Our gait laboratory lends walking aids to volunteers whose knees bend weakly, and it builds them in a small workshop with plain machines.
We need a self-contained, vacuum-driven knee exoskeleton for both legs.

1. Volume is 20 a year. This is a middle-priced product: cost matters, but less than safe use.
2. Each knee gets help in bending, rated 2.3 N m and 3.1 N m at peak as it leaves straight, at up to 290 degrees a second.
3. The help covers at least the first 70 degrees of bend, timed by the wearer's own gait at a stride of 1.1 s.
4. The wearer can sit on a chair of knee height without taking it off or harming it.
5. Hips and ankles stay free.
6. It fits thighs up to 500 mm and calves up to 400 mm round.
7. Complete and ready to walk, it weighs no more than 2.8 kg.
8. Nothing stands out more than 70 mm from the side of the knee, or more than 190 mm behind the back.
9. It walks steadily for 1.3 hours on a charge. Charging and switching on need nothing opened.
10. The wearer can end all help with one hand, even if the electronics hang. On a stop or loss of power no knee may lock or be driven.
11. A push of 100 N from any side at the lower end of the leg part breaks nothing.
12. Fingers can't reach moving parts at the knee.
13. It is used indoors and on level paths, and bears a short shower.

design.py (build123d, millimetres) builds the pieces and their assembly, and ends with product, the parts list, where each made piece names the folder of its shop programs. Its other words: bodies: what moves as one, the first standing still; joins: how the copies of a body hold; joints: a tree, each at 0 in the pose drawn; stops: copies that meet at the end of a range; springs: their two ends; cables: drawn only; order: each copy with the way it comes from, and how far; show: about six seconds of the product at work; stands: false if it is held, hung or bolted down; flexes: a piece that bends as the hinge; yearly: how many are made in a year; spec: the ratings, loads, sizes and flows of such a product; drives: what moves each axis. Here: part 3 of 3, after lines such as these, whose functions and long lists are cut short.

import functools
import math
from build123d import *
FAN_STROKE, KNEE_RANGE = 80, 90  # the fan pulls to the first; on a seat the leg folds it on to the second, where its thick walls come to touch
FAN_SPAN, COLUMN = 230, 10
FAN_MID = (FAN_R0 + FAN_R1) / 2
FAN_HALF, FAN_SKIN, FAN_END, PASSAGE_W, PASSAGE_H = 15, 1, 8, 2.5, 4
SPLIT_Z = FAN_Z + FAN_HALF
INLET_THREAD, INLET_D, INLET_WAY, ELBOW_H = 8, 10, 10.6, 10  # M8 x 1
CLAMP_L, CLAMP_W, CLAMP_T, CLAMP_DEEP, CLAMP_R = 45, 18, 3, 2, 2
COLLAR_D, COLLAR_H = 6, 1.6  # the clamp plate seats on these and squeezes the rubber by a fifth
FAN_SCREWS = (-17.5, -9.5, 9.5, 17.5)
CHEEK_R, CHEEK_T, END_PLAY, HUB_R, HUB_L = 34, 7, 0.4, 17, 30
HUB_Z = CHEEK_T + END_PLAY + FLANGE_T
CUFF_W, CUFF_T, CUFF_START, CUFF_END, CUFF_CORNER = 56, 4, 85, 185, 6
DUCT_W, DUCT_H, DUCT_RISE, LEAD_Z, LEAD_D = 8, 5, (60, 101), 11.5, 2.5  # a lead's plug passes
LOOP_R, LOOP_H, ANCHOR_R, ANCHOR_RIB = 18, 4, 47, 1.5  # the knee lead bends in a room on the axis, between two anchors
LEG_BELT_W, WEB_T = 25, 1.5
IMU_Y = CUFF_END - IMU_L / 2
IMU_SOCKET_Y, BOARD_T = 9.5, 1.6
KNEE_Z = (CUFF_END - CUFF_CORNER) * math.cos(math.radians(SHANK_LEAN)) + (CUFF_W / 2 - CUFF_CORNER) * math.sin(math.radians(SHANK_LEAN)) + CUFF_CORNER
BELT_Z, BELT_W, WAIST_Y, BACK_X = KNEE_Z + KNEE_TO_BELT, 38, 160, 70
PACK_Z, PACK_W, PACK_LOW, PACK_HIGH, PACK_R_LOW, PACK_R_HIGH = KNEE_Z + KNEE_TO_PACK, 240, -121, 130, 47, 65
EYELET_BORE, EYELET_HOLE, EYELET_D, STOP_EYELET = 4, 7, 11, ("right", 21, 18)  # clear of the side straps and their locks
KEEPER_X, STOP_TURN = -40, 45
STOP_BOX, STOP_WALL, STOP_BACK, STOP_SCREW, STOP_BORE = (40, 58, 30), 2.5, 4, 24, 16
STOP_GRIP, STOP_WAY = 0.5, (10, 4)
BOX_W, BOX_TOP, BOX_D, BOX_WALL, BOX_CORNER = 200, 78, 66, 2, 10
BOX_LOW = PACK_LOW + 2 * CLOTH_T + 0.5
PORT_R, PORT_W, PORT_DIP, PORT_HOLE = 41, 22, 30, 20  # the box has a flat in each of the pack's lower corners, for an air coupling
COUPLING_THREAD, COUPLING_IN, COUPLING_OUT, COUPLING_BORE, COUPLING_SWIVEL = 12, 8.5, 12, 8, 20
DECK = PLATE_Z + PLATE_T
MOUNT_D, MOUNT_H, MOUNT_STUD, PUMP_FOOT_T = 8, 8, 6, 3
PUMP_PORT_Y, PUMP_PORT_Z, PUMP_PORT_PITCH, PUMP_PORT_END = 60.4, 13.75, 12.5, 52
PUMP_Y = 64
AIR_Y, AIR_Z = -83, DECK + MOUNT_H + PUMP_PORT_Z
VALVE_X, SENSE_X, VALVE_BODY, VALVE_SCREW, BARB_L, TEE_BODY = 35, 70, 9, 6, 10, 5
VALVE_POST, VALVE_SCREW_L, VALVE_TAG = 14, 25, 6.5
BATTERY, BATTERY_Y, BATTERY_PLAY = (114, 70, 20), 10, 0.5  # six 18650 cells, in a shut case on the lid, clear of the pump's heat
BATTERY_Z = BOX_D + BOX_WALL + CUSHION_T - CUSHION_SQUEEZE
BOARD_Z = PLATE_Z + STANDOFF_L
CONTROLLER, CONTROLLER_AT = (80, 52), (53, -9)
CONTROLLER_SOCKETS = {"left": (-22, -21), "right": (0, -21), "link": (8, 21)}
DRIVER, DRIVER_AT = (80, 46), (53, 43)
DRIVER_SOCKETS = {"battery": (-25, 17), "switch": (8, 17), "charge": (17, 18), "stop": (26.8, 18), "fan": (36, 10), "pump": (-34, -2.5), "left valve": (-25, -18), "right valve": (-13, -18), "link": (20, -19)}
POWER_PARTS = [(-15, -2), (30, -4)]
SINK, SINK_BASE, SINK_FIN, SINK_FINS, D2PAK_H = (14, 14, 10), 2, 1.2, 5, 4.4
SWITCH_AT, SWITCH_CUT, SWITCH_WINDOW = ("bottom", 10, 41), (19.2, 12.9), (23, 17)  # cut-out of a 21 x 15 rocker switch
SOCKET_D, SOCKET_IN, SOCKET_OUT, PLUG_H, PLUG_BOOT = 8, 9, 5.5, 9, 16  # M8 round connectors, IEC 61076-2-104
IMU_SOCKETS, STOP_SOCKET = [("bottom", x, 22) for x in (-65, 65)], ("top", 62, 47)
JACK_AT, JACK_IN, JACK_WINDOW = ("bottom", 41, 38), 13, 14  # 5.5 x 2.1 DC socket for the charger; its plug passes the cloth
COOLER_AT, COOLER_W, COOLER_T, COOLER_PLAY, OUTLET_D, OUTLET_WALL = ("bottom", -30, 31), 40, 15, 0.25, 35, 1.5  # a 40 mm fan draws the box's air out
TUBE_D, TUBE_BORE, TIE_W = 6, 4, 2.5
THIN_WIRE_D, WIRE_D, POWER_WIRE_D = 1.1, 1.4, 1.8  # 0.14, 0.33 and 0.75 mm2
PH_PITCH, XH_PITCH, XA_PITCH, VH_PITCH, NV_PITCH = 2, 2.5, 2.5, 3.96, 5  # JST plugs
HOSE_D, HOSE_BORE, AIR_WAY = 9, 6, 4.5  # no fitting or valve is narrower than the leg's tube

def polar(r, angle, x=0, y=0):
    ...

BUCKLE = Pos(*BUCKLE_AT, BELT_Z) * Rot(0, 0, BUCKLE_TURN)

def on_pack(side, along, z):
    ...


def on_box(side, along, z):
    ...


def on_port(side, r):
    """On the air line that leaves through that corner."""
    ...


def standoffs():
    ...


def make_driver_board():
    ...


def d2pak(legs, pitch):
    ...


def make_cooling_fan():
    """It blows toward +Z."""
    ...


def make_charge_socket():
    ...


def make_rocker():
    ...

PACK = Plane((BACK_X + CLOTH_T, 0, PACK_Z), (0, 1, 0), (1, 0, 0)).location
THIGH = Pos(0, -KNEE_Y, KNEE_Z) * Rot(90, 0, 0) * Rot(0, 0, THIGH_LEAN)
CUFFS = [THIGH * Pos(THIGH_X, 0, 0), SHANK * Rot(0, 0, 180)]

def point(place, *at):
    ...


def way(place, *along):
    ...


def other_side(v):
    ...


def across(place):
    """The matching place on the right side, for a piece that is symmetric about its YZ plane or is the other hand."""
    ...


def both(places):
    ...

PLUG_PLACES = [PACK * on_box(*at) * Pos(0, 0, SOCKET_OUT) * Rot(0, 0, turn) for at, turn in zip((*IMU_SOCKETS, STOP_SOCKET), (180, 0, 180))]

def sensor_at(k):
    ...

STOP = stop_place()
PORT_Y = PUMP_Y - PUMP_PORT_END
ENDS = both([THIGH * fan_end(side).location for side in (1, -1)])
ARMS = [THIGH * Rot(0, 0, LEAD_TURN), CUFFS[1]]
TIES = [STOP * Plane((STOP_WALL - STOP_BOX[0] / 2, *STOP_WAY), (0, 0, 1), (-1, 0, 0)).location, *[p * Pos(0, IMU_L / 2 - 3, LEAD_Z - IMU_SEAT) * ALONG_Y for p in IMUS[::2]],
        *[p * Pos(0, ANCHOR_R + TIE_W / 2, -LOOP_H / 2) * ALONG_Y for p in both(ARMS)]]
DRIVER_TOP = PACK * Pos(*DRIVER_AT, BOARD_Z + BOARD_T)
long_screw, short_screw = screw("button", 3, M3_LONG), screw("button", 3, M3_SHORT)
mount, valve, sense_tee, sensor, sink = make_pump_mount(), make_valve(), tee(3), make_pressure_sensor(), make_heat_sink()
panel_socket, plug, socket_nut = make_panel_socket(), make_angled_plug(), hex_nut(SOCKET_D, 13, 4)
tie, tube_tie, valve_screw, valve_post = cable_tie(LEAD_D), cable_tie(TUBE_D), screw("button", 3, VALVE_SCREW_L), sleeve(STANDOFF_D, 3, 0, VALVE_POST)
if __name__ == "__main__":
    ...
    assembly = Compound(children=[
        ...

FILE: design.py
        PACK * Pos(*DRIVER_AT, BOARD_Z) * make_driver_board(),  # Driver board-1
        *[PACK * Pos(*at, BOARD_Z + BOARD_T) * short_screw for at in standoffs()],  # Board screw
        *[PACK * Pos(*sensor_at(k), BOARD_Z + BOARD_T) * sensor for k in (0, 1)],  # Pressure sensor
        DRIVER_TOP * Pos(*POWER_PARTS[0]) * Rot(0, 0, 180) * d2pak(2, 5.08),  # Pump transistor-1
        DRIVER_TOP * Pos(*POWER_PARTS[1]) * d2pak(5, 1.7),  # Regulator-1
        *[DRIVER_TOP * Pos(*at, D2PAK_H) * sink for at in POWER_PARTS],  # Heat sink
        PACK * on_box(*SWITCH_AT) * make_rocker(),  # Main switch-1
        PACK * on_box(*COOLER_AT) * Pos(0, 0, -BOX_WALL - COOLER_PLAY) * make_cooling_fan(),  # Cooling fan-1
        PACK * on_box(*IMU_SOCKETS[0]) * panel_socket,  # Left IMU socket-1
        PACK * on_box(*IMU_SOCKETS[1]) * panel_socket,  # Right IMU socket-1
        PACK * on_box(*STOP_SOCKET) * panel_socket,  # Stop socket-1
        PACK * on_box(*JACK_AT) * make_charge_socket(),  # Charge socket-1
        *[PACK * on_box(*at) * Pos(0, 0, -BOX_WALL - 4) * socket_nut for at in (*IMU_SOCKETS, STOP_SOCKET, JACK_AT)],  # Socket nut
        PLUG_PLACES[0] * plug,  # Left IMU plug-1
        PLUG_PLACES[1] * plug,  # Right IMU plug-1
        PLUG_PLACES[2] * plug,  # Stop plug-1
        *[p * tie for p in TIES],  # Cable tie
    ])


def made(name, material, finish, **more):
    return {name: {"folder": name.lower().replace(" ", "_"), "material": material, "finish": finish, **more}}


def bought(name, what, material, finish, grams, **more):
    return {name: {"bought": what, "material": material, "finish": finish, "grams": grams, **more}}


def standard(size, *names):
    return {name: {"bought": size} for name in names}


def thread(male, d, pitch, start, end):
    return {"male": male, "d": d, "pitch": pitch, "from": start, "to": end}


def copies(name, *numbers):
    return [f"{name}-{k}" for k in numbers]


def run(name, first, count):
    return copies(name, *range(first, first + count))


def put(names, place=None, along=(0, 0, 1), travel=40, **more):
    """A step of the assembly: the copies come from the direction `along` of that place."""
    names = [names] if isinstance(names, str) else names
    return {"put": names, **({"from": list(way(place, *along)), "travel": travel} if place is not None else {}), **more}


def threaded(*names):
    return {"put": list(names), "in_place": "threaded"}


def tied(*numbers):
    return {"put": copies("Cable tie", *numbers), "in_place": "tied"}


WHITE, BLACK, CLOTH, WEBBING, MILKY = "#e6e6dc plastic", "black plastic", "#2b2c2b fabric", "#26282a fabric", "#c9ccc8 plastic"
HANDS = ("Left", "Right")
# All screws in metal threads go in with thread lock. All boards are varnished, but for their sockets and pressure ports.
COUPLING = "quick coupling, 4.5 mm bore: panel socket with thumb latch and 6 mm barb, and push-in elbow plug for 6 mm tube"
ZIP = "separating nylon zip No. 5, water-repellent, 890 mm, with slider"
SOCKET_THREADS = [thread(True, SOCKET_D, 1, [0, 0, -SOCKET_IN], [0, 0, 0]), thread(False, SOCKET_D, 1, [0, 0, SOCKET_OUT], [0, 0, 0.5])]
PIECES = {}
for hand in HANDS:
    PIECES |= made(f"{hand} thigh fitting", "PA12", WHITE) | made(f"{hand} shank fitting", "PA12", WHITE) | made(f"{hand} fan cover", "PA12", WHITE)
    PIECES |= made(f"{hand} waist belt", "fabric", WEBBING)
    PIECES |= bought(f"{hand} air tube", "polyurethane air tube 6 x 4, cut to length", "TPU", MILKY, 15, tube=TUBE_D, flexible=True)
    PIECES |= bought(f"{hand} sensor hose", "silicone vacuum hose 5 x 3, cut to length", "silicone", MILKY, 2, tube=5, flexible=True)
for use, pins in (("Left IMU", "5 pins"), ("Right IMU", "6 pins"), ("Stop", "4 pins")):  # no plug fits another's socket
    PIECES |= bought(f"{use} socket", f"M8 panel socket, keyed, {pins}", "brass C360", "nickel", 4, threads=SOCKET_THREADS)
    PIECES |= bought(f"{use} plug", f"M8 angled plug moulded on its lead, keyed, {pins}", "TPU", BLACK, 4, threads=[thread(True, SOCKET_D, 1, [0, 0, 1.5 - SOCKET_OUT], [0, 0, 0])])
PIECES |= (
    made("Vacuum actuator half A", "silicone", "#dcdcd2 rubber") | made("Vacuum actuator half B", "silicone", "#dcdcd2 rubber")  # Shore A 50
    | made("Clamp plate", "aluminium 6061-T6", "aluminium", threads=[thread(False, d, pitch, [x, 0, CLAMP_T], [x, 0, 0]) for d, pitch, xs in ((3, 0.5, FAN_SCREWS), (INLET_THREAD, 1, [0])) for x in xs])
    | made("Hinge pin", "stainless steel 303", "stainless steel") | made("Fan drum", "acetal (POM)", "white plastic")
    | made("Hinge bush", "acetal (POM)", "white plastic") | made("IMU case", "PA12", WHITE)
    | made("IMU board", "FR4", "green plastic") | made("Controller board", "FR4", "green plastic") | made("Driver board", "FR4", "green plastic")
    | made("Thigh pad", "foam", "black foam") | made("Shank pad", "foam", "black foam") | made("Knee pad", "foam", "black foam")
    | made("Thigh belt", "fabric", "#17181c fabric") | made("Shank belt", "fabric", "#17181c fabric") | made("Tube keeper", "fabric", WEBBING)
    | made("Stop housing", "PA12", BLACK) | made("Stop housing back", "PA12", BLACK)
    | made("Pack back", "fabric", CLOTH) | made("Pack gusset", "fabric", CLOTH) | made("Pack front", "fabric", CLOTH) | made("Front pocket", "fabric", CLOTH) | made("Pocket top", "fabric", CLOTH)
    | made("Side pocket", "fabric", "#4a4b42 fabric") | made("Seam binding", "fabric", "#4a4c4c fabric") | made("Carrying handle", "fabric", WEBBING) | made("Handle grip", "foam", "black foam")
    | made("Side tab", "fabric", "#5a5d5f fabric") | made("Side strap", "fabric", "#5a5d5f fabric") | made("Lash strap", "fabric", WEBBING) | made("Lumbar pad", "foam", "black foam")
    | made("Control box", "PA12", "light grey plastic") | made("Box lid", "PA12", "light grey plastic") | made("Sound lining", "foam", "dark grey foam")
    | made("Battery cover", "aluminium 5052-H32", "aluminium") | made("Battery cushion", "foam", "dark grey foam")
    | made("Mounting plate", "aluminium 5052-H32", "aluminium") | made("Heat sink", "aluminium 6063-T6", "aluminium")
    | standard("ISO7380 M3x8", "Actuator screw", "Stop housing screw", "Lid screw", "Plate screw", "Back screw", "Battery cover screw") | standard("ISO7380 M3x16", "Cover screw")
    | standard("ISO7380 M3x25", "Valve screw") | standard("STANDOFF M3x14", "Valve standoff") | standard("DIN6799 4", "Pin clip")
    | standard("ISO7380 M3x6", "Pump screw", "Board screw")
    | standard("TAPPING 2.2x6.5", "IMU board screw") | standard("TAPPING 2.2x9.5", "IMU case screw")
    | standard("INSERT M3x6", "Cover insert", "Stop housing insert", "Box insert", "Lid insert")
    | standard("ISO7089 M3", "Back washer") | standard("STANDOFF M3x10", "Standoff") | standard("CLINCH M3", "Clinch nut")
    | standard("SWITCH rocker", "Main switch") | standard("ISO4035 M8x1", "Socket nut") | standard("JACK 5.5x2.1", "Charge socket")
    | bought("Inlet elbow", "push-in swivel elbow with gasket, M8 x 1 brass stud to 6 mm tube, 4.5 mm bore", "PBT-GF30", "white plastic", 8, threads=[thread(True, INLET_THREAD, 1, [0, 0, -COLLAR_H - CLAMP_T], [0, 0, -COLLAR_H])])
    | bought("Cover liner", "self-adhesive glass-cloth tape faced with PTFE, 20 x 0.25, cut to length", "fabric", "#b89a62 fabric", 2.5)
    | bought("Air socket", COUPLING, "acetal (POM)", "white plastic", 5, threads=[thread(True, COUPLING_THREAD, 1, [0, 0, -COUPLING_IN], [0, 0, 0])]) | bought("Air plug", COUPLING, "acetal (POM)", "white plastic", 3)
    | bought("Air socket nut", "panel nut M12 x 1", "PA6", "white plastic", 0.5, threads=[thread(False, COUPLING_THREAD, 1, [0, 0, 0], [0, 0, 4])])
    | bought("Cooling fan", "fan 40 x 40 x 15, 12 V 2 W, 6 L/s, 90 Pa", "PBT-GF30", BLACK, 24)
    | bought("Thigh belt fastener", "hook-and-loop tape 25 mm, mated pair", "fabric", "#17181c fabric", 3.5)
    | bought("Shank belt fastener", "hook-and-loop tape 25 mm, mated pair, short", "fabric", "#17181c fabric", 3)
    | bought("Buckle socket", "side-release buckle 38 mm, adjustable at both ends", "acetal (POM)", "#222426 plastic", 16)
    | bought("Buckle tongue", "side-release buckle 38 mm, adjustable at both ends", "acetal (POM)", "#222426 plastic", 11)
    | bought("Ladder lock", "ladder lock 15 mm", "acetal (POM)", BLACK, 2)
    | bought("Pack zip", ZIP, "fabric", "black fabric", 9) | bought("Front zip", ZIP, "fabric", "black fabric", 6) | bought("Pocket zip", "nylon zip No. 5, 185 mm, with slider", "fabric", "black fabric", 5)
    | bought("Piping", "piping cord 3 mm, cut to length", "fabric", "#5a5d5f fabric", 3) | bought("Side piping", "piping cord 3 mm, 105 long", "fabric", "#5a5d5f fabric", 0.4)
    | bought("Eyelet", "rubber grommet 4 x 7 for 1.5 mm", "rubber", "grey rubber", 0.3)
    | bought("Cable tie", "cable tie 2.5 mm, trimmed", "PA6", BLACK, 0.1) | bought("Tube tie", "cable tie 2.5 mm, natural, trimmed", "PA6", "white plastic", 0.1)
    | bought("Stop button", "emergency stop button 16 mm, latching, 2 NC, 24 V 3 A", "PC", "red plastic", 14, threads=[thread(True, STOP_BORE, 1, [0, 0, 0], [0, 0, -10])])
    | bought("Stop button nut", "panel nut M16 x 1", "PA6", BLACK, 1, threads=[thread(False, STOP_BORE, 1, [0, 0, 0], [0, 0, 3])])
    | bought("Vacuum pump", "twin-head diaphragm vacuum pump, brushless, continuous duty, 12 V 45 W (9 to 14 V), -80 kPa, 30 L/min", "PA6", BLACK, 430)
    | bought("Pump mount", "rubber bobbin mount 8 x 8, M3 stud and M3 hole", "rubber", "black rubber", 2, threads=[thread(True, 3, 0.5, [0, 0, MOUNT_H], [0, 0, MOUNT_H + MOUNT_STUD]), thread(False, 3, 0.5, [0, 0, 0], [0, 0, 5])])
    | bought("Solenoid valve", "3/2 solenoid valve for vacuum, 12 V 4 W, 4.5 mm bore and vent, 6 mm barbs, vents when off", "PA6", "#39414a plastic", 85)
    | bought("Supply tee", "barbed tee 6-6-6", "PP", "white plastic", 2) | bought("Sensor tee", "barbed reducing tee 6-3-6", "PP", "white plastic", 1.5)
    | bought("Link hose", "silicone vacuum hose 9 x 6, 20 long", "silicone", MILKY, 0.8, tube=HOSE_D, flexible=True)
    | bought("Port hose", "silicone vacuum hose 9 x 6, 27 long", "silicone", MILKY, 1.1, tube=HOSE_D, flexible=True)
    | bought("Pump hose", "silicone vacuum hose 9 x 6, 22 long", "silicone", MILKY, 0.9, tube=HOSE_D, flexible=True)
    | bought("Air filter", "in-line vacuum filter, 6 mm barbs", "PP", "white plastic", 8) | bought("Muffler", "porous exhaust muffler, 6 mm barb", "HDPE", "white plastic", 2)
    | bought("Battery", "lithium-ion pack 3S2P 18650, 11.1 V 7 Ah 78 Wh, with thermistor and 10 A balancing protection circuit that charges only from 0 to 45 C", "PVC", "#2b4fa0 plastic", 305)
    | bought("Pressure sensor", "MPXHZ6115AC6U pressure sensor 15 to 115 kPa, 5 V", "PPS-GF40", BLACK, 0.5)
    | bought("Pump transistor", "IRLZ44NS MOSFET 55 V, D2PAK", "bakelite", BLACK, 1.5) | bought("Regulator", "LM2596S-5 step-down regulator 5 V 3 A, D2PAK", "bakelite", BLACK, 1.5)
)


def fan_of(k):
    """The inner and the outer half on leg k (0 left, 1 right)."""
    return [f"Vacuum actuator half {half}-{k + 1}" for half in ("AB", "BA")[k]]


def imu_of(n):
    return [f"IMU case-{n}", f"IMU board-{n}", *run("IMU board screw", 2 * n - 1, 2), *run("IMU case screw", 4 * n - 3, 4)]


def shank_body(k):
    n = k + 1
    return [f"{HANDS[k]} shank fitting-1", *run("Hinge bush", 2 * n - 1, 2), f"Fan drum-{n}", f"Cable tie-{2 * n + 3}", f"Clamp plate-{2 * n}", *run("Actuator screw", 8 * n - 3, 4), *imu_of(2 * n), f"Shank pad-{n}", f"Shank belt-{n}", f"Shank belt fastener-{n}"]


def leg_joins(k):
    n, hand = k + 1, HANDS[k]
    return [
        [*fan_of(k), "glue"],  # silicone adhesive on every wall top
        *[[f"Clamp plate-{2 * n - 1}", half, "glue"] for half in fan_of(k)],  # the plate that takes the elbow is sealed in
        [f"Cover liner-{n}", f"{hand} fan cover-1", "glue"], [f"Knee pad-{n}", f"{hand} thigh fitting-1", "glue"], [f"Tube tie-{n}", f"{hand} air tube-1", "tie"],
        *[[bush, f"{hand} shank fitting-1", "press"] for bush in run("Hinge bush", 2 * n - 1, 2)],
        *[[insert, f"{hand} fan cover-1", "press"] for insert in run("Cover insert", 3 * n - 2, 3)],
        *[join for limb in ("Thigh", "Shank") for join in ([f"{limb} pad-{n}", f"{hand} {limb.lower()} fitting-1", "glue"], [f"{limb} belt fastener-{n}", f"{limb} belt-{n}", "sew"])],
        [f"{hand} air tube-1", f"Inlet elbow-{n}", "press"], [f"{hand} air tube-1", f"Air plug-{n}", "press"],
        [f"{hand} sensor hose-1", f"Sensor tee-{n}", "press"], [f"{hand} sensor hose-1", f"Pressure sensor-{n}", "press"],
        [f"Link hose-{2 * n - 1}", "Supply tee-1", "press"], [f"Link hose-{2 * n - 1}", f"Solenoid valve-{n}", "press"],
        [f"Link hose-{2 * n}", f"Solenoid valve-{n}", "press"], [f"Link hose-{2 * n}", f"Sensor tee-{n}", "press"],
        [f"Port hose-{n}", f"Sensor tee-{n}", "press"], [f"Port hose-{n}", f"Air socket-{n}", "press"],
        [f"Pressure sensor-{n}", "Controller board-1", "solder"],
        [f"{hand} waist belt-1", "Pack back-1", "sew"], [f"Tube keeper-{n}", f"{hand} waist belt-1", "sew"],
        [f"Side pocket-{n}", "Pack gusset-1", "sew"], *[join for m in (n, n + 2) for join in ([f"Side tab-{m}", "Pack gusset-1", "sew"], [f"Side strap-{m}", "Pack front-1", "sew"])],
        [f"Lash strap-{n}", "Pack front-1", "sew"], [f"Side piping-{n}", "Pack front-1", "sew"], [f"Lumbar pad-{n}", "Pack back-1", "glue"],
    ]


def leg_steps(k):
    n, hand = k + 1, HANDS[k]
    leg, (inner, outer), ends = both([THIGH])[k], fan_of(k), ENDS[2 * k:2 * k + 2]
    under = (0, 0, -1)
    steps = [
        put(f"{hand} thigh fitting-1"),
        {"group": f"{hand} shank", "steps": [put(f"{hand} shank fitting-1"), put(f"Hinge bush-{2 * n - 1}", leg, under, 20), put(f"Hinge bush-{2 * n}", leg, travel=20), put(f"Fan drum-{n}", leg)]},
        put(f"@{hand} shank", leg, (*polar(1, (-50, -130)[k]), 0), 60), put(f"Hinge pin-{n}", leg, under, 57), put(f"Pin clip-{n}", leg, (1 - 2 * k, 0, 0), 10),
        {"group": f"{hand} fan", "steps": [put(inner), put(run("Clamp plate", 2 * n - 1, 2), leg, travel=15), put(outer, leg, travel=15)]},
        put(f"@{hand} fan", leg),
        *[put(run("Actuator screw", 8 * k + 4 * e + 1, 4), ends[e], travel=10) for e in (0, 1)],
        put(f"Inlet elbow-{n}", ends[0], travel=12), tied(2 * n + 2, 2 * n + 3),
        {"group": f"{hand} cover", "steps": [put(f"{hand} fan cover-1"), put(run("Cover insert", 3 * n - 2, 3), leg, under, 30), put(f"Cover liner-{n}", leg, under, 30)]},
        put(f"@{hand} cover", leg), put(run("Cover screw", 3 * n - 2, 3), leg, under, 57),
    ]
    for m in (2 * n - 1, 2 * n):
        steps += [put(f"IMU board-{m}", leg, travel=20), put(run("IMU board screw", 2 * m - 1, 2), leg, travel=15), *[tied(n + 1)] * (m % 2), put(f"IMU case-{m}", leg, travel=20), put(run("IMU case screw", 4 * m - 3, 4), leg, under, 15)]
    steps += [put([f"Thigh pad-{n}", f"Knee pad-{n}", f"Shank pad-{n}"], leg, under, 15), threaded(f"Thigh belt-{n}", f"Shank belt-{n}"), put([f"Thigh belt fastener-{n}", f"Shank belt fastener-{n}"], leg, (0, 1, 0), 28)]
    return [{"group": f"{hand} leg unit", "steps": steps}]


UNDER, UP = (0, 0, -1), (0, 1, 0)
SOCKETS = dict(zip(("Left IMU socket-1", "Right IMU socket-1", "Stop socket-1", "Charge socket-1"), (*IMU_SOCKETS, STOP_SOCKET, JACK_AT)))
PORTS = [PACK * on_port(s, PORT_R) for s in (-1, 1)]
# Each heavy part is set down by itself and screwed from above; the hoses go on as it slides into its place
CHASSIS = [
    put("Mounting plate-1"), put(run("Standoff", 1, 8) + run("Valve standoff", 1, 4) + run("Clinch nut", 1, 4), PACK, UNDER, 15), put(run("Pump mount", 1, 4), PACK, travel=10),
    put("Solenoid valve-1", PACK), put(run("Valve screw", 1, 2), PACK), *[put(name, PACK, (1, 0, 0), 12) for name in ("Link hose-1", "Supply tee-1", "Link hose-3", "Solenoid valve-2")], put(run("Valve screw", 3, 2), PACK),
    *[put(name, PACK, UP, 12) for name in ("Pump hose-2", "Air filter-1", "Pump hose-1", "Vacuum pump-1")], put(run("Pump screw", 1, 4), PACK, travel=45),
    *[put(name, PACK, (0, -1, 0), 12) for name in ("Pump hose-3", "Muffler-1")],
    *[put(name, PACK, (s, 0, 0), 12) for n, s in ((1, -1), (2, 1)) for name in (f"Link hose-{2 * n}", f"Sensor tee-{n}")],
    {"group": "controller", "steps": [put("Controller board-1"), put(run("Pressure sensor", 1, 2), PACK)]},
    {"group": "driver", "steps": [put("Driver board-1"), put(["Pump transistor-1", "Regulator-1"], PACK), put(run("Heat sink", 1, 2), PACK)]},
    put("@controller", PACK), put("@driver", PACK), put(run("Board screw", 1, 8), PACK),
]
BOX = [
    put("Control box-1"), put(run("Box insert", 1, 10), PACK, travel=70), put(run("Box insert", 11, 4), PACK, UNDER, 10),
    *[step for k, (name, at) in enumerate(SOCKETS.items(), 1) for step in (put(name, PACK * on_box(*at), travel=16), put(f"Socket nut-{k}", PACK * on_box(*at), UNDER, 12))],
    put("Main switch-1", PACK * on_box(*SWITCH_AT), travel=20), put("Cooling fan-1", PACK, travel=60),
]
# The bag and its front are each sewn to the last seam before anything hard goes in; the belts go on while the back still lies flat
SEWING = [
    put("Pack back-1"), {"group": "buckle", "steps": [put(["Buckle socket-1", "Buckle tongue-1"])]}, put("@buckle", BUCKLE, UP), threaded("Left waist belt-1", "Right waist belt-1"),
    *[put(f"Tube keeper-{n}", PACK, (s, 0, 0), 10) for n, s in ((1, -1), (2, 1))],
    put("Pack gusset-1", PACK, travel=10), put("Seam binding-1", PACK, (0, -1, 0), 10), put("Pack zip-1", PACK, travel=10), put("Carrying handle-1", PACK, UP, 10), put("Handle grip-1", PACK, travel=25),
    *[put([f"Side pocket-{n}", *copies("Ladder lock", n, n + 2)], PACK, (s, 0, 0), 10) for n, s in ((1, -1), (2, 1))], threaded(*run("Side tab", 1, 4)),
    put(run("Lumbar pad", 1, 2), PACK, UNDER, 10), put("Eyelet-1", PACK * on_pack(*STOP_EYELET), travel=8),
]
FRONT = [
    put("Pack front-1"), put("Front zip-1", PACK, UNDER, 10), put("Piping-1", PACK, travel=35), *[put(f"Side piping-{n}", PACK, (s, 0, 0), 10) for n, s in ((1, -1), (2, 1))],
    put(["Front pocket-1", "Pocket top-1", *run("Lash strap", 1, 2)], PACK, travel=10), put("Pocket zip-1", PACK, travel=10),
]
LID = [
    put("Box lid-1"), put(run("Lid insert", 1, 4), PACK, travel=10), put("Sound lining-1", PACK, UNDER, 10), put("Battery cushion-1", PACK, travel=30), put("Battery-1", PACK, travel=30),
    {"group": "battery cover", "steps": [put("Battery cover-1"), put("Battery cushion-2", PACK, UNDER, 10)]}, put("@battery cover", PACK, travel=10), put(run("Battery cover screw", 1, 4), PACK, travel=12),
]
ORDER = [
    *SEWING, {"group": "pack front", "steps": FRONT},
    {"group": "box", "steps": BOX}, {"put": ["@box"], "path": [list(way(PACK, 0, 7, 0)), list(way(PACK, 0, 0, 80))]}, put(run("Back washer", 1, 4), PACK, UNDER, 12), put(run("Back screw", 1, 4), PACK, UNDER, 20),
    *[step for n, port in enumerate(PORTS, 1) for step in (put([f"Air socket-{n}", f"Air plug-{n}"], port, travel=25), put(f"Air socket nut-{n}", port, UNDER, 18))],
    {"group": "chassis", "steps": CHASSIS}, put("@chassis", PACK, travel=70), put(run("Plate screw", 1, 6), PACK, travel=70),
    threaded(*run("Port hose", 1, 2)), put([f"{hand} sensor hose-1" for hand in HANDS], PACK, travel=15),
    {"group": "stop", "steps": [put("Stop housing-1"), put(run("Stop housing insert", 1, 2), STOP, UNDER, 10), put("Stop button-1", STOP, travel=30), put("Stop button nut-1", STOP, UNDER, 30), tied(1)]},
    put("@stop", STOP, travel=10), put("Stop housing back-1", STOP, UNDER, 10), put(run("Stop housing screw", 1, 2), STOP, UNDER, 12),
    *leg_steps(0), put("@Left leg unit", THIGH), *leg_steps(1), put("@Right leg unit", across(THIGH)), threaded("Left air tube-1", "Right air tube-1"), {"put": run("Tube tie", 1, 2), "in_place": "tied"},
    {"group": "lid", "steps": LID}, put("@lid", PACK, travel=20), put(run("Lid screw", 1, 4), PACK, travel=12),
    *[put(name.replace("socket", "plug"), place, travel=6) for name, place in zip(SOCKETS, PLUG_PLACES)],
    put("@pack front", PACK, travel=40), threaded(*run("Side strap", 1, 4)),
]
FRAME = "waist and thighs"


def cable(d, finish, stations):
    """Stations are (body, point, direction); a direction left as None follows the neighbours."""
    spots = [Vector(at) for _, at, _ in stations]
    ways = [Vector(given) if given is not None else (spots[k + 1] - spots[k]).normalized() + (spots[k] - spots[k - 1]).normalized() for k, (_, _, given) in enumerate(stations)]
    return {"d": d, "finish": finish, "through": [[body, list(at), list(along.normalized())] for (body, _, _), at, along in zip(stations, spots, ways)]}


def via(place, *stations, body=FRAME):
    """Stations in a place's own axes: (x, y, z) or (x, y, z, direction)."""
    return [(body, point(place, *s[:3]), way(place, *s[3]) if len(s) > 3 else None) for s in stations]


def on_right(stations):
    return [(body.replace("left", "right"), other_side(Vector(at)), along and other_side(Vector(along))) for body, at, along in stations]


def socket(name, shift=(0, 0), board=(DRIVER_AT, DRIVER_SOCKETS), into=True):
    """A lead's last two stations, straight down through its plug to the board; or its first two, up from it."""
    x, y = (a + b + c for a, b, c in zip(board[0], board[1][name], shift))
    ends = [(x, y, BOARD_Z + BOARD_T + rise, (0, 0, -1 if into else 1)) for rise in (10, 0)]
    return ends if into else ends[::-1]


def pair(course, d=WIRE_D):
    """A red and a black wire; the course is given for s = -1 and s = 1."""
    return [cable(d, colour, via(PACK, *course(s))) for s, colour in ((-1, "red plastic"), (1, "black plastic"))]


def from_plug(k):
    """A lead's first two stations, out of its plug's boot."""
    return via(PLUG_PLACES[k], *[(PLUG_BOOT + more, 0, PLUG_H, (1, 0, 0)) for more in (0, 3)])


def imu_tail(k):
    """In the box, from the controller to a leg's socket."""
    _, x, z = IMU_SOCKETS[k]
    course = [[(20, -45, 50), (-22, -60, 50), (x + 8, -80, 48)], [(54, -46, 50), (x - 7, -80, 48)]][k]
    stations = via(PACK, *socket(HANDS[k].lower(), board=(CONTROLLER_AT, CONTROLLER_SOCKETS), into=False), *course, (x, -97, z + 11, (0, -0.2, -1)), (x, BOX_LOW + SOCKET_IN, z, (0, -1, 0)))
    return cable(LEAD_D, "black rubber", stations)


def imu_lead(k):
    """From its plug under the pack, with a loop of slack behind the thigh, to the thigh's IMU."""
    stations = from_plug(0) + via(Location((0, 0, KNEE_Z)), (88, -99, 412), (62, -106, 340), (55, -122, 276), (66, -132, 196), (94, -134, 152), (114, -134, 144), (118, -131, 165), (92, -127, 187), (62, -128, 199), (15, -155, 216), (-32, -169, 216))
    stations += via(CUFFS[0], (0, CUFF_END + 6, LEAD_Z, (0, -1, 0)), (0, IMU_Y + IMU_SOCKET_Y, LEAD_Z - 0.2, (0, -1, 0)))
    return cable(LEAD_D, "black rubber", on_right(stations) if k else stations)


def knee_lead(k):
    """From IMU to IMU through both arms. It crosses the hinge on the axis, so it needs little slack; it bends on 12 mm or more."""
    low, halves = -LOOP_H / 2, []
    climb = (0, DUCT_RISE[1] - DUCT_RISE[0], LEAD_Z - low)
    for cuff_place, arm, body, s in zip(CUFFS, ARMS, (FRAME, "left shank"), (-1, 1)):
        along, slope = (0, s, 0), tuple(s * c for c in climb)
        half = via(arm, *[(0, r, low, along) for r in (LOOP_R, CHEEK_R, ANCHOR_R + 4)], body=body)
        half += via(cuff_place, *[(0, DUCT_RISE[0] + f * climb[1], low + f * climb[2], slope) for f in (0.2, 0.8)], (0, DUCT_RISE[1] + 8, LEAD_Z, along), (0, IMU_Y - IMU_SOCKET_Y, LEAD_Z - 0.2, along), body=body)
        halves += half[::s]
    return cable(LEAD_D, "black rubber", on_right(halves) if k else halves)


def stop_lead():
    out, belt, (_, y, z) = WAIST_Y + WEB_T / 2 + LEAD_D / 2 + 0.3, BELT_Z + 4.5, STOP_EYELET
    stations = from_plug(2) + via(PACK, (98, 84, 44), (110, 62, 32), *[(*polar(10, a, PACK_W / 2, y + 10), z, (*polar(1, a + 90), 0)) for a in (180, 225, 270)], (PACK_W / 2 + 2, y, z, (1, 0, 0)))
    stations += via(Location(), (74, 137, belt + 26), (10, out + 2, belt + 4), (KEEPER_X + 12, out, belt, (-1, 0, 0)), (KEEPER_X - 12, out, belt, (-1, 0, 0)), (-110, out - 1, belt + 4))
    stations += via(STOP, (-STOP_BOX[0] / 2 - 4, *STOP_WAY, (1, 0, 0)), (-STOP_BOX[0] / 2 + 6, *STOP_WAY, (1, 0, 0)), (-3, 4.5, STOP_BOX[2] - 24, (1, -0.7, 0.7)))
    return cable(LEAD_D, "black rubber", stations)


def battery_wire(s, d, colour):
    """Out of the battery's end, down through the lid's slot and across to the driver board, with slack to lift the lid."""
    x, y, z, r = BATTERY[0] / 2, BATTERY_Y + 2.2 * s, BATTERY_Z + BATTERY[2] / 2, 7
    course = [(bx, y, bz, (math.sin(math.radians(a)), 0, -math.cos(math.radians(a)))) for a in (90, 45, 0) for bx, bz in [polar(r, a, x, z - r)]]
    course += [(x + r, y, BOX_D + 1, (0, 0, -1)), (76 - s, 18 + s, 56, (1, 1, 0)), (84 - 2 * s, 40, 56, (0, 1, 0)), (66, 60 - 2 * s, 56, (-1, 0, 0)), (44 + 2 * s, 60 - 2 * s, 52, (-1, 0, -0.5))]
    return cable(d, f"{colour} plastic", via(PACK, *course, *socket("battery", (VH_PITCH * s, 0))))


MOTOR_X, MOTOR_Z, MOTOR_END = 19.5 - PUMP_PORT_Y, DECK + MOUNT_H + 32, PUMP_Y - 90
TAG_Y, PIN_Y = AIR_Y + 43, BOX_TOP - SOCKET_IN
# Rails
#   Battery, 11.1 V (12.6 V charged), 6.3 A slow fuse: three wires (plus, minus, thermistor) to a JST VH plug on the driver board.
#   Charger, 12.6 V 2 A CC/CV: by the charge socket's pair (XA), a 3 A fuse and a diode to the battery, which stays in its case; the pack's own circuit balances it and watches its temperature.
#   Switched 11.1 V, 4.9 A at most: through the main switch's pair (VH) and a P-MOSFET against wrong polarity; it feeds the regulator, the relay and, by its pair, the cooling fan (0.2 A; PH).
#   Drive rail, 11.1 V, 4.5 A at most: through the relay's contact; pump (4.1 A, its own drive limits the start; NV) and valves (0.35 A each, in turn; XH) hang on it.
#   Stop loop, 20 mA, 0.2 A resettable fuse: the button's two contacts break both sides of the relay's coil, by the stop socket and a four-core lead; a broken core stops the drives, and no one short bridges both.
#   5 V, 0.25 A: regulator on the driver board, by the link harness to the controller and its pressure sensors; to each leg's IMUs through a 0.2 A resettable fuse of its own.
#   3.3 V: regulators on the controller and on each IMU board.
# Loads and inputs
#   Pump: Q1 on the driver board switches it, by the pump's pair. Left and right valve: Q2 and Q3, by a pair each. With the drive rail cut both valves vent.
#   Pressure sensors: on the controller board; each valve is timed to hold its fan at -75 kPa at most. IMUs: one I2C bus a leg, by the five-core tail, IMU lead and knee lead.
#   Temperatures: the battery's thermistor and one on the controller board; at 55 C the controller stops the pump and vents.
#   The link harness carries 5 V, ground, the three gate signals and the readings of battery, drive rail and thermistor.
# Plugs on the driver board, one kind for each use: battery VH 3, switch VH 2, pump NV 2, charger XA 2, left valve XH 2, right valve XH 3 (middle pin free), cooling fan PH 2, stop PH 4, link PH 8.
# Plugs on the controller board: left leg's IMUs PH 5, right leg's PH 6 (one pin free), link PH 8.
# Heat: the box's 46 W leave with 3 L/s of air (in under the pack's corners and through the box's louvres, out through the bottom), 13 K warmer than it came.
CABLES = [
    battery_wire(1, POWER_WIRE_D, "red"), battery_wire(0, POWER_WIRE_D, "black"), battery_wire(-1, WIRE_D, "white"),
    *[cable(THIN_WIRE_D, f"{colour} plastic", via(PACK, (STOP_SOCKET[1] + 1.3 * (k - 1.5), PIN_Y, STOP_SOCKET[2], (0, -1, 0)), (69 + 1.5 * k, 61 + k / 2, 42), *socket("stop", (PH_PITCH * (k - 1.5), 0)))) for k, colour in enumerate(("brown", "white", "blue", "black"))],
    *pair(lambda s: [(SWITCH_AT[1] + 3.5 * s, BOX_LOW + 17, SWITCH_AT[2], (0, 1, 0)), (16 + s, -88 - s, 48), (42 + s, -58, 48), (56 + s, -18, 48), (61 + 1.5 * s, 44, 46), *socket("switch", (VH_PITCH / 2 * s, 0))], POWER_WIRE_D),
    *pair(lambda s: [(JACK_AT[1] + 1.5 * s, BOX_LOW + JACK_IN, JACK_AT[2], (0, 1, 0)), (44 + s, -93, 47), (50 + s, -62, 49), (64 + s, -18, 48), (70 + s, 44, 46), *socket("charge", (XA_PITCH / 2 * s, 0))]),
    *pair(lambda s: [(COOLER_AT[1] + 15 + s, BOX_LOW + BOX_WALL + COOLER_PLAY + COOLER_T, COOLER_AT[2] + 18, (0, 1, 0)), (-6 + s, -82, 52), (36 + s, -48, 52), (72 + s, -10, 52), (86 + s, 36, 46), *socket("fan", (0, -PH_PITCH / 2 * s))], THIN_WIRE_D),
    *pair(lambda s: [(MOTOR_X + 3 * s, MOTOR_END, MOTOR_Z, (0, -1, 0)), (-28, MOTOR_END - 11 + s, MOTOR_Z + 2, (1, 0, 0)), (-14 - s, -21, 53, (0, 1, 0)), (-4, 3 + 1.5 * s, 54, (1, 1, 0)), (14 - s, 27, 50), *socket("pump", (0, -NV_PITCH / 2 * s))], POWER_WIRE_D),
    *pair(lambda s: [(VALVE_TAG * s - VALVE_X, TAG_Y, AIR_Z, (0, 1, 0)), (VALVE_TAG * s - VALVE_X + 1, TAG_Y + 7, AIR_Z + 8, (0.3, 0, 1)), (-12, -38 + s, 48, (1, 0, 0)), (14 - s, -24, 46, (0, 1, 0)), (18 - s, 9, 44), *socket("left valve", (XH_PITCH / 2 * s, 0))]),
    *pair(lambda s: [(VALVE_TAG * s + VALVE_X, TAG_Y, AIR_Z, (0, 1, 0)), (VALVE_X + 2 * s, -29, 44, (0, 1, 1)), (31.5 + s, -15, 48, (0, 1, 0)), (36 + s, 11, 44), *socket("right valve", (XH_PITCH * s, 0))]),
    *[cable(THIN_WIRE_D, f"{colour} plastic", via(PACK, *socket("link", (PH_PITCH * (k - 3.5), 0), (CONTROLLER_AT, CONTROLLER_SOCKETS), False), (60 + 2 * k, 18, BOARD_Z + 20), *socket("link", (PH_PITCH * (k - 3.5), 0))))
      for k, colour in enumerate(("red", "black", "orange", "yellow", "green", "blue", "white", "grey"))],
    imu_tail(0), imu_tail(1), imu_lead(0), imu_lead(1), knee_lead(0), knee_lead(1), stop_lead(),
]
KNEES = [f"{hand.lower()} knee" for hand in HANDS]

product = {
    "name": "Vacuum-actuated soft knee exoskeleton",
    "yearly": 20,
    "pieces": PIECES,
    "bodies": {FRAME: ["Left thigh fitting-1", "Right thigh fitting-1"], "left shank": shank_body(0), "right shank": shank_body(1)},
    "joins": [
        *leg_joins(0), *leg_joins(1),
        *[[name, "Pack gusset-1", "sew"] for name in ("Pack back-1", "Seam binding-1", "Carrying handle-1", "Pack zip-1")],
        *[[name, "Pack front-1", "sew"] for name in ("Front zip-1", "Piping-1", "Front pocket-1", "Pocket top-1")], *[["Pocket zip-1", name, "sew"] for name in ("Front pocket-1", "Pocket top-1")],
        *[[name, "Control box-1", "press"] for name in run("Box insert", 1, 14)], *[[name, "Stop housing-1", "press"] for name in run("Stop housing insert", 1, 2)],
        *[[name, "Mounting plate-1", "press"] for name in run("Standoff", 1, 8) + run("Valve standoff", 1, 4) + run("Clinch nut", 1, 4)],
        *[[f"Pump hose-{n}", name, "press"] for n, name in ((1, "Vacuum pump-1"), (1, "Air filter-1"), (2, "Air filter-1"), (2, "Supply tee-1"), (3, "Vacuum pump-1"), (3, "Muffler-1"))],
        *[[name, "Box lid-1", "press"] for name in run("Lid insert", 1, 4)], ["Battery cushion-1", "Box lid-1", "glue"], ["Battery cushion-2", "Battery cover-1", "glue"],
        ["Sound lining-1", "Box lid-1", "glue"], ["Handle grip-1", "Carrying handle-1", "glue"], ["Main switch-1", "Control box-1", "snap"],
        ["Pump transistor-1", "Driver board-1", "solder"], ["Regulator-1", "Driver board-1", "solder"], ["Heat sink-1", "Pump transistor-1", "glue"], ["Heat sink-2", "Regulator-1", "glue"],
    ],
    "joints": [{"name": KNEES[k], "type": "hinge", "on": FRAME, "moves": f"{hand.lower()} shank", "at": list(point(both([THIGH])[k], 0, 0, HUB_Z + HUB_L / 2)), "axis": [0, -1, 0], "range": [0, KNEE_RANGE], "flexes": fan_of(k)[0]}
               for k, hand in enumerate(HANDS)],
    # The arms meet at both ends; the bent stop takes the leg's force before the fan's thick walls are crushed
    "stops": [{"joint": KNEES[k], "at": at, "between": [f"{hand} shank fitting-1", f"{hand} thigh fitting-1"]} for k, hand in enumerate(HANDS) for at in (0, KNEE_RANGE)],

    # Net of the rubber and the drum's friction, with the knee straight: 2.3 N m at -60 kPa, 3.1 N m (17 N at the shank fitting's tip) at -75 kPa.
    # At -60 kPa 1.9 N m are left at 40 degrees, 1.7 at 60 and 1 at 80. The fan gives up 1.05 cm3 a degree and the pump takes 305 cm3/s there.
    # Each leg has the pump for half of a 1.1 s stride: its valve opens 0.33 s before the bend (-54 kPa as it starts, -58 in it) and vents 0.08 s before its end (-4 kPa as the knee straightens).
    "drives": [{"joint": KNEES[k], "by": [fan_of(k)[0], f"Clamp plate-{2 * k + 2}"], "rated": 2.3, "peak": 3.1, "speed": 290, "brake": False} for k in (0, 1)],
    # The vented rubber straightens the knee; it is relaxed at the stop
    "springs": [{"copy": half, "from": [FRAME, list(ENDS[2 * k].position)], "to": [f"{hand.lower()} shank", list(ENDS[2 * k + 1].position)]} for k, hand in enumerate(HANDS) for half in fan_of(k)],
    "cables": CABLES,
    "order": ORDER,
    "show": [{"move": dict(zip(KNEES, pose)), "seconds": 0.75} for pose in ((65, 5), (5, 18), (5, 65), (18, 5), (65, 5), (5, 18), (5, FAN_STROKE), (FAN_STROKE, 5), (0, 0))],
    "stands": False,  # it is worn
    # Pump 39 W for 12.6 W of air work, valves 4, cooling fan 2, boards 1; the hours are 80% of the battery
    "spec": {"grams": 2800, "volts": 11.1, "watts": 46, "run_hours": 1.3,
             # A hand's 100 N at the shank fitting's tip, against the stop
             "loads": [{"joint": knee, "newton_metres": 100 * CUFF_END / 1000} for knee in KNEES],
             # From the last cell of each fan to the pump's inlet, with the valves on; the 0.8 bar is below the atmosphere
             "flows": [{"of": "air", "bar": 0.8, "in": list(point(leg, *polar(FAN_MID, (COLUMN - FAN_SPAN) / 2), SPLIT_Z)), "out": list(point(PACK, 0, PORT_Y + 5, AIR_Z)), "bore": PASSAGE_W} for leg in both([THIGH])]},
}
